**Background**

Food plants often need to join a 3 inch bevel-seat port on a kettle or pump to a 2 inch tri-clamp hose. They need a sanitary concentric reducer, a hollow tapered fitting with a different coupling at each end. It is mounted vertically, comes off daily for washing, and is also cleaned and steamed in place.

**Goals**

- Carry 10 bar at 20 °C without leaking.
- Drain fully when vertical, with no step over 0.2 mm in the bore and product surfaces of Ra 0.8 µm or finer.
- Weigh at most 650 g, and leave at least 90 mm of bare body between the end fittings for a gloved hand.
- Let the port's union nut slip on and off over the hose end.
- Cost at most 70 euros ex works, with at most 3,000 euros of dedicated tooling.

**Constraints**

- Volume: 600 a year.
- Overall length: at most 150 mm.
- Environment: 0 to 121 °C; water, ethanol, lightly salted food, hot caustic, acid rinse, steam and autoclave.
- Hose end: tri-clamp 64 to DIN 32676. Flange 64 mm, edge 2.85 mm, back 20 degrees, face groove R1.6 on a 56.5 mm circle, bore 47.5 mm.
- Port end: conical seat at 45 degrees to the axis, running down to a 72.9 mm bore. Its mouth varies from 80 to 90 mm between port makers. The union nut takes an 86.4 mm rim, centres on 81.5 mm and lands 7 mm behind the point where the seating cone reaches 86.4 mm. Confirm these port sizes on a bought port and nut.
- Gaskets, clamp and union nut belong to the line.
- The maker is a sanitary fittings shop with milling, welding, presses, turning, polishing, sheet cutting and rolling. Its lathes carry no face-grooving tools. Suppliers offer castings, forgings, tube, bar, sheet, moulded rubber and heat treatment.

---

## What the joints and the wall must carry

The line's 10 bar is 1 MPa. It sets three loads.

- **Wall.** The largest bore with the thinnest wall is at the port end. With 3 inch tube, 76.2 mm outside and 1.65 mm thick, the hoop stress is 1 × 72.9 / (2 × 1.65) = 22 MPa. Annealed 316L yields at about 170 MPa, so pressure does not set the wall. Welding, handling and matching bores do.
- **Port joint.** On the seat's mean diameter of 80 mm, pressure pushes the joint apart with π/4 × 80² × 1 = 5.0 kN. I allow 1.5 MPa on the conical gasket, whose area seen along the axis is 1,620 mm², another 2.4 kN. The union nut must pull with 7.4 kN.
- **Hose joint.** Taking pressure out to the groove circle, π/4 × 56.5² × 1 = 2.5 kN.

## How long a taper

The length limit is 150 mm, and the hand needs 90 mm of bare body. A steep taper of 15 degrees a side would be only 12.7 / tan 15° = 47 mm long. With the plain necks, that leaves about 55 mm to hold, so it fails.

I make the taper 100.2 mm long, which gives 7.2 degrees a side and about 108 mm of bare body. With a 23 mm port ferrule and a 12.7 mm hose ferrule, the whole is 135.9 mm. Any length from about 118 to 150 mm would satisfy the brief with these ends.

The area falls by (72.9 / 47.5)² = 2.36 along a gentle slope that drains when vertical.

## One piece or three

| Option | For | Against |
|---|---|---|
| Turn the whole reducer from 90 mm bar | No welds | A 140 mm blank weighs 7.1 kg for a part of 0.56 kg. At about 5 euros a kilo, the steel takes half the cost aim |
| Investment cast, then machine | Little waste | Needs a pattern die, and polishing can open pores in the product surface |
| Swage the taper from tube, weld on two ferrules | No lengthwise seam to weld | Dies for one pairing of sizes do not suit 600 a year and the tooling limit |
| **Roll the taper from sheet, weld on two turned ferrules** | Little waste, simple fixtures | One lengthwise seam and two ring welds to polish |

I take the last option to serve the cost aim. Thick metal is then bought only for the ends, where the couplings need it.

## Getting flush bores out of sheet

The ferrules have 1.65 mm necks. Sheet of 1.5 mm leaves nothing to machine true after rolling. Sheet of 3 mm adds about 130 g and takes the reducer past 650 g. I choose 2 mm.

Left as rolled, a 2 mm cone would stand 0.35 mm proud of each ferrule's bore, more than the 0.2 mm allowed. Both mouths are therefore bored to the neck sizes:

- At the small end, a straight 47.5 mm bore runs out into the taper after 2.8 mm.
- At the large end, the bore opens from 69.2 to 72.9 mm over the last 12 mm.

The seams are square butts. A pilot would align the pieces by itself, but would leave a crevice for food. A mandrel in the weld fixture aligns them instead.

## A nose that fits ports of different makers

A short bevel beside a flat face could let the flat land first on a port with a small mouth. I run the 45 degree bevel from 73.5 mm at the tip to the 86.4 mm rim, 6.45 mm high, so no flat face can meet the seat. A 0.2 mm land remains at the tip after deburring, so that it is not a knife edge.

Behind the rim is the nut's shoulder, then an 81.5 mm collar that centres the nut. After the edge round and corner fillet, the flat of the shoulder is 1.35 mm wide. It has 356 mm², so 7.4 kN presses on it with 21 MPa.

The nut has to pass over the finished reducer. The hose flange is 64 mm and the nut's opening is at least 81.5 mm, so it clears the flange by at least 17.5 mm on diameter, and the 76.2 mm neck by at least 5.3 mm.

With thread and lip friction at 0.15, the nut needs about 7.4 kN × 13.7 mm = 100 N m, or 250 N on a 400 mm spanner.

## The hose face

The standard fixes the flange, the back and the groove. My choices are the neck and its root. The neck keeps 5.8 mm of straight tube, and the seam lies 12.7 mm from the gasket face, away from the worst of the heat. A 2.4 mm fillet thickens the root of the flange.

Our lathes have no face-grooving tools, so the groove is ball milled in fine laps. I estimate Ra 0.7 µm, to be measured.

## Materials and processes

All three pieces are 316L. Its low carbon content protects the weld zones from corrosion, and its molybdenum helps against salted food, where 304L pits sooner.

| Piece | Material | Process | What it asks of the shape |
|---|---|---|---|
| Seat ferrule | Stainless steel 316L | Turned from hollow bar in two holdings | A true cylindrical rim to hold, radii in the corners |
| Cone | Stainless steel 316L | Laser-cut sector, rolled, seam welded, planished, ends faced and bored | One sheet thickness, metal to spare at both mouths |
| Clamp ferrule | Stainless steel 316L | Turned from hollow bar in two holdings, groove ball milled | A groove open to a ball cutter |

Rolling strains the sheet by at most about 2 / (2 × 24.4) = 4%, so it needs no anneal.

No bought parts stay in the product. A catalogue weld ferrule could replace the clamp ferrule if it proves cheaper.

## Welding without spoiling the sealing faces

1. Deburr and degrease the pieces.
2. Stand the seat ferrule nose down in a copper chill block, on a stepped purge mandrel that centres the bores.
3. Set the cone on its neck and tack it.
4. Set the clamp ferrule on top, clamp its face flat under a second chill block, and tack it.
5. Purge with argon and TIG weld both rings.
6. Dress the welds flush and polish inside and out.
7. Passivate, gauge, leak test and cap the ends.

## Check against the brief

| Target | Verdict |
|---|---|
| 10 bar at 20 °C | Wall met: 22 MPa at the worst neck. Both joints to be tested for leaks |
| Drains when vertical | Met: the bore has no reverse slope |
| Bore step at most 0.2 mm | Nominally flush; to be gauged after welding |
| Ra 0.8 µm or finer | To be tested, above all at the welds and in the groove |
| At most 650 g | Met: about 560 g |
| At least 90 mm of bare body | Met: about 108 mm |
| At most 150 mm long | Met: 135.9 mm |
| Nut slips over the hose end | Met: at least 17.5 mm clear on diameter |
| 0 to 121 °C and the listed media | The steel suits the cleaning media; hot salted food is to be tested, as chlorides can attack 316L when hot. The line's gaskets and clamp set a lower pressure when hot |
| Tri-clamp 64 | Nominal sizes met; to be gauged |
| Port and union nut | To be tested in a bought port and nut |
| 70 euros, 3,000 euros of tooling | Not costed. Before release, the piece must be priced against the first limit, and the weld fixture, mandrel and chill blocks against the second. The rolled cone, hollow bar and lack of forming dies serve both |

Weak spots still open:

- **Port fit.** We have no gauge for this end. The first piece must show that the nut's lip clears the 0.5 mm corner radius and lands flat.
- **Dry nut threads.** At friction 0.2, 100 N m gives only 5.5 kN. That holds the end load but leaves the gasket underpressed, so the thread and lip must be lubricated. The nut is the line's, so the buyer has yet to agree to this.
- **Thin flange under the groove.** About 2.4 mm of steel remains there. I rely on the standard form, and clamp tightening belongs in the joint test.
- **Exposed sealing edges.** The reducer stands on its narrow tip, and a dent there can leak. It needs a soft surface wherever it is washed, which the buyer must be asked to provide.
- **Horizontal use.** Laid level, the concentric taper can hold liquid 12.7 mm deep in its large end.

design.py (build123d, millimetres) builds the pieces and their assembly, and ends with product, the parts list, where each made piece names the folder of its shop programs. Its other words: bodies: what moves as one, the first standing still; joins: how the copies of a body hold; order: each copy with the way it comes from, and how far; yearly: how many are made in a year; spec: the ratings, loads, sizes and flows of such a product.

FILE: design.py
"""Sanitary concentric reducer: 3 inch plain bevel seat to 2 inch tri-clamp, welded from three pieces of 316L."""
from math import cos, pi, radians, tan

from build123d import *

LENGTH = 135.9

# Both necks have the sizes of 3 and 2 inch sanitary tube (ASTM A270)
LARGE_OD = 76.2
SMALL_OD = 50.8
TUBE_WALL = 1.65
LARGE_BORE = LARGE_OD - 2 * TUBE_WALL
SMALL_BORE = SMALL_OD - 2 * TUBE_WALL
EDGE_ROUND = 0.3
MOUTH_CHAMFER = 0.1  # only takes the burr off the bore's edge, so that the gaskets lie flush

# Clamp ferrule: its face is tri-clamp 64, for 2 inch tube (DIN 32676)
CLAMP_LENGTH = 12.7
FLANGE_D = 64
FLANGE_EDGE = 2.85
BACK_ANGLE = 20  # the clamp wedges on this face
BACK_HEIGHT = (FLANGE_D - SMALL_OD) / 2 * tan(radians(BACK_ANGLE))
BACK_FILLET = 2.4
GROOVE_CIRCLE = 56.5
GROOVE_R = 1.6
GROOVE_CHAMFER = 0.3

# Seat ferrule: plain bevel seat for 3 inch tube (3-A type 14A); a union nut pulls it into the port's 45 degree seat
SEAT_LENGTH = 23
RIM_D = 86.4  # the nut's lip bears on its shoulder
RIM_HEIGHT = 7
COLLAR_D = 81.5  # centres the nut
COLLAR_HEIGHT = 6.3
NOSE_ANGLE = 45
TIP_LAND = 0.3
TIP_D = LARGE_BORE + 2 * TIP_LAND
NOSE_HEIGHT = (RIM_D - TIP_D) / 2 / tan(radians(NOSE_ANGLE))  # the bevel runs from bore to rim, so only it can meet the port
SHOULDER_Z = NOSE_HEIGHT + RIM_HEIGHT
COLLAR_Z = SHOULDER_Z + COLLAR_HEIGHT
STEP_ROUND = 0.6
CORNER_FILLET = 0.5
NECK_FILLET = 1

# Cone: rolled from sheet; its lengthwise seam is welded, planished and polished out
CONE_TOP = LENGTH - CLAMP_LENGTH
CONE_LENGTH = CONE_TOP - SEAT_LENGTH
CONE_SLOPE = (LARGE_OD - SMALL_OD) / 2 / CONE_LENGTH
CONE_WALL = 2
BLEND_LENGTH = 12  # the large mouth is bored out to meet the ferrule without a ledge
BLEND_D = LARGE_OD - 2 * (CONE_WALL + BLEND_LENGTH * CONE_SLOPE)


def ring_edge(part, d, z):
    """The circular edge of diameter d at height z."""
    return min(part.edges().filter_by(GeomType.CIRCLE), key=lambda e: abs(e.radius - d / 2) + abs(e.arc_center.Z - z))


def make_cone():
    """Small end at z = 0."""
    with BuildPart() as cone:
        with BuildSketch(Plane.XZ):
            Polygon((SMALL_OD / 2 - CONE_WALL, 0), (SMALL_OD / 2, 0), (LARGE_OD / 2, CONE_LENGTH),
                    (LARGE_OD / 2 - CONE_WALL, CONE_LENGTH), align=None)
        revolve(axis=Axis.Z)
        # both mouths are bored to match the ferrules
        Hole(SMALL_BORE / 2)
        with Locations((0, 0, CONE_LENGTH)):
            Cone(BLEND_D / 2, LARGE_BORE / 2, BLEND_LENGTH, align=(Align.CENTER, Align.CENTER, Align.MAX), mode=Mode.SUBTRACT)
    return cone.part


def make_clamp_ferrule():
    """Weld end at z = 0, gasket face on top."""
    edge_z = CLAMP_LENGTH - FLANGE_EDGE
    with BuildPart() as ferrule:
        with BuildSketch(Plane.XZ):
            Polygon((SMALL_BORE / 2, 0), (SMALL_OD / 2, 0), (SMALL_OD / 2, edge_z - BACK_HEIGHT), (FLANGE_D / 2, edge_z),
                    (FLANGE_D / 2, CLAMP_LENGTH), (SMALL_BORE / 2, CLAMP_LENGTH), align=None)
        revolve(axis=Axis.Z)
        fillet(ring_edge(ferrule, SMALL_OD, edge_z - BACK_HEIGHT), BACK_FILLET)
        fillet([ring_edge(ferrule, FLANGE_D, z) for z in (edge_z, CLAMP_LENGTH)], EDGE_ROUND)
        chamfer(ring_edge(ferrule, SMALL_BORE, CLAMP_LENGTH), MOUTH_CHAMFER)
        # groove for the gasket's bead, with chamfered lips
        with BuildSketch(Plane.XZ):
            with Locations((GROOVE_CIRCLE / 2, CLAMP_LENGTH)):
                Circle(GROOVE_R)
                Trapezoid(2 * (GROOVE_R + GROOVE_CHAMFER), GROOVE_R / 2, 45, rotation=180, align=(Align.CENTER, Align.MIN))
        revolve(axis=Axis.Z, mode=Mode.SUBTRACT)
    return ferrule.part


def make_seat_ferrule():
    """Tip of the nose at z = 0, weld end on top."""
    with BuildPart() as ferrule:
        with BuildSketch(Plane.XZ):
            Polygon((LARGE_BORE / 2, 0), (TIP_D / 2, 0), (RIM_D / 2, NOSE_HEIGHT), (RIM_D / 2, SHOULDER_Z),
                    (COLLAR_D / 2, SHOULDER_Z), (COLLAR_D / 2, COLLAR_Z), (LARGE_OD / 2, COLLAR_Z),
                    (LARGE_OD / 2, SEAT_LENGTH), (LARGE_BORE / 2, SEAT_LENGTH), align=None)
        revolve(axis=Axis.Z)
        fillet([ring_edge(ferrule, RIM_D, SHOULDER_Z), ring_edge(ferrule, COLLAR_D, COLLAR_Z)], STEP_ROUND)
        fillet(ring_edge(ferrule, RIM_D, NOSE_HEIGHT), EDGE_ROUND)
        fillet(ring_edge(ferrule, COLLAR_D, SHOULDER_Z), CORNER_FILLET)
        fillet(ring_edge(ferrule, LARGE_OD, COLLAR_Z), NECK_FILLET)
        chamfer(ring_edge(ferrule, LARGE_BORE, 0), MOUTH_CHAMFER)
    return ferrule.part


if __name__ == "__main__":
    assembly = Compound(children=[
        Location((0, 0, 0)) * make_seat_ferrule(),  # Seat ferrule-1
        Location((0, 0, CONE_TOP), (180, 0, 0)) * make_cone(),  # Cone-1
        Location((0, 0, CONE_TOP)) * make_clamp_ferrule(),  # Clamp ferrule-1
    ])

STEEL = "stainless steel 316L"
WELDMENT = ["Seat ferrule-1", "Cone-1", "Clamp ferrule-1"]
WORKING_BAR = 10  # at 20 C; the line's clamp and gaskets bear less when hot
GRIP = [SMALL_OD / 2 + 15 * CONE_SLOPE, 0, CONE_TOP - 15]  # on the cone, under the flange

# The port's union nut (Acme thread, 8 to the inch) pulls against the line's end load and keeps the seat gasket pressed
NUT_PITCH, NUT_PITCH_D, NUT_FLANK, NUT_FRICTION = 25.4 / 8, 89.5, 14.5, 0.15
GASKET_MPA, GASKET_DRAW = 1.5, 0.4  # what seals, and how far the nut draws the nose into the gasket
END_LOAD = WORKING_BAR / 10 * pi * ((TIP_D + RIM_D) / 4) ** 2  # 5.0 kN
NUT_PULL = END_LOAD + GASKET_MPA * pi / 4 * (RIM_D**2 - TIP_D**2)  # 7.4 kN
NUT_ARM = NUT_PITCH / (2 * pi) + NUT_FRICTION * (NUT_PITCH_D / 2 / cos(radians(NUT_FLANK)) + (RIM_D + COLLAR_D) / 4)
NUT_TORQUE = round(NUT_PULL * NUT_ARM, -4)  # 100 N m
NUT_TURN, DRAW_TURN = 1260, round(360 * GASKET_DRAW / NUT_PITCH)
NOSE_ENTRY = NOSE_HEIGHT - GASKET_DRAW

product = {
    "name": "Sanitary concentric reducer, 3 to 2 inch",
    "yearly": 600,
    "pieces": {
        "Seat ferrule": {"folder": "seat_ferrule", "material": STEEL, "finish": "stainless steel"},
        "Cone": {"folder": "cone", "material": STEEL, "finish": "stainless steel"},
        "Clamp ferrule": {"folder": "clamp_ferrule", "material": STEEL, "finish": "stainless steel"},
    },
    "bodies": {"reducer": WELDMENT},
    # Square TIG butt welds, since a pilot would leave a crevice: a purge mandrel centres the three bores, and copper blocks
    # chill the sealing faces. They are polished flush inside and out; the pieces are drawn unfused
    "joins": [["Cone-1", "Seat ferrule-1", "weld"], ["Clamp ferrule-1", "Cone-1", "weld"]],
    "order": [
        {"put": ["Seat ferrule-1"]},
        {"put": ["Cone-1"], "from": [0, 0, 1], "travel": 20},
        {"put": ["Clamp ferrule-1"], "from": [0, 0, 1], "travel": 20},
    ],
    "spec": {
        "size": [RIM_D, RIM_D, LENGTH],
        "grams": 560,
        "mates": [["Clamp ferrule-1", "tri-clamp 64"]],
        "wetted": WELDMENT,
        "meets": ["water", "ethanol", "autoclave"],
        "range_c": [0, 121],
        "bar": WORKING_BAR,
        "loads": [{"in": copy, "bar": WORKING_BAR} for copy in WELDMENT],
        "flows": [{"of": "water", "bar": WORKING_BAR, "in": [0, 0, 2], "out": [0, 0, LENGTH - 2], "bore": 47}],
        # Port, nuts, clamp and gaskets belong to the pipeline: an act in which the hand moves one of them grips nothing
        # of the reducer, and the port bears the spanner's torque. "adhesive" is rubber that sticks to steel
        "acts": [
            {"act": "lift", "mate": "bench", "from": 0, "to": 100, "grip": "Cone-1", "at": GRIP, "by": ["weight"],
             "curve": [[0, 0], [1, 5.5], [100, 5.5]], "source": "worked"},
            {"act": "set the nose into the port", "mate": "3 inch threaded bevel seat", "from": 0, "to": NOSE_ENTRY, "grip": "Cone-1",
             "at": GRIP, "by": ["weight", "the port's seat gasket"],
             "curve": [[0, -5.5], [NOSE_ENTRY - 0.1, -5.5], [NOSE_ENTRY, 10]], "source": "estimated"},
            {"act": "slip the union nut down the cone", "mate": "3 inch bevel seat nut", "from": 0, "to": LENGTH - SHOULDER_Z,
             "by": ["the nut's weight"],
             "curve": [[0, -4], [LENGTH - SHOULDER_Z - 1, -4], [LENGTH - SHOULDER_Z, 0]], "source": "estimated"},
            {"act": "tighten the union nut", "mate": "3 inch bevel seat nut", "from": 0, "to": NUT_TURN,
             "by": ["the nut's thread and lip", "the port's seat gasket"],
             "curve": [[0, 200], [NUT_TURN - DRAW_TURN, 300], [NUT_TURN, NUT_TORQUE]], "source": "final torque worked, turns estimated"},
            {"act": "press the gasket into the groove", "mate": "tri-clamp 64 gasket", "from": 0, "to": GROOVE_R,
             "by": ["the gasket's bead"], "curve": [[0, 0], [GROOVE_R - 0.3, 2], [GROOVE_R, 10]], "source": "estimated"},
            {"act": "tighten the clamp's wing nut", "mate": "tri-clamp 64 clamp", "from": 0, "to": 1440,
             "by": ["the clamp's wedge", "the gasket's squeeze"],
             "curve": [[0, 30], [900, 100], [1260, 1200], [1440, 3000]], "source": "usual: 3 to 6 turns, to 3 N m"},
            {"act": "undo the clamp's wing nut", "mate": "tri-clamp 64 clamp", "from": 0, "to": 1440,
             "by": ["the clamp's wedge", "the gasket's squeeze"],
             "curve": [[0, 2000], [180, 700], [540, 60], [1440, 30]], "source": "estimated"},
            {"act": "peel the gasket off", "mate": "tri-clamp 64 gasket", "from": 0, "to": GROOVE_R,
             "by": ["adhesive"], "curve": [[0, 0], [0.5, 8], [GROOVE_R, 0.5]], "source": "estimated"},
            {"act": "undo the union nut", "mate": "3 inch bevel seat nut", "from": 0, "to": NUT_TURN,
             "by": ["the nut's thread and lip", "the port's seat gasket"],
             "curve": [[0, 0.8 * NUT_TORQUE], [DRAW_TURN, 300], [NUT_TURN, 200]], "source": "estimated"},
            {"act": "draw it off the port", "mate": "3 inch threaded bevel seat", "from": 0, "to": NOSE_ENTRY, "grip": "Cone-1",
             "at": GRIP, "by": ["weight", "adhesive"], "curve": [[0, 0], [0.3, 15], [1, 5.5], [NOSE_ENTRY, 5.5]], "source": "estimated"},
        ],
    },
}
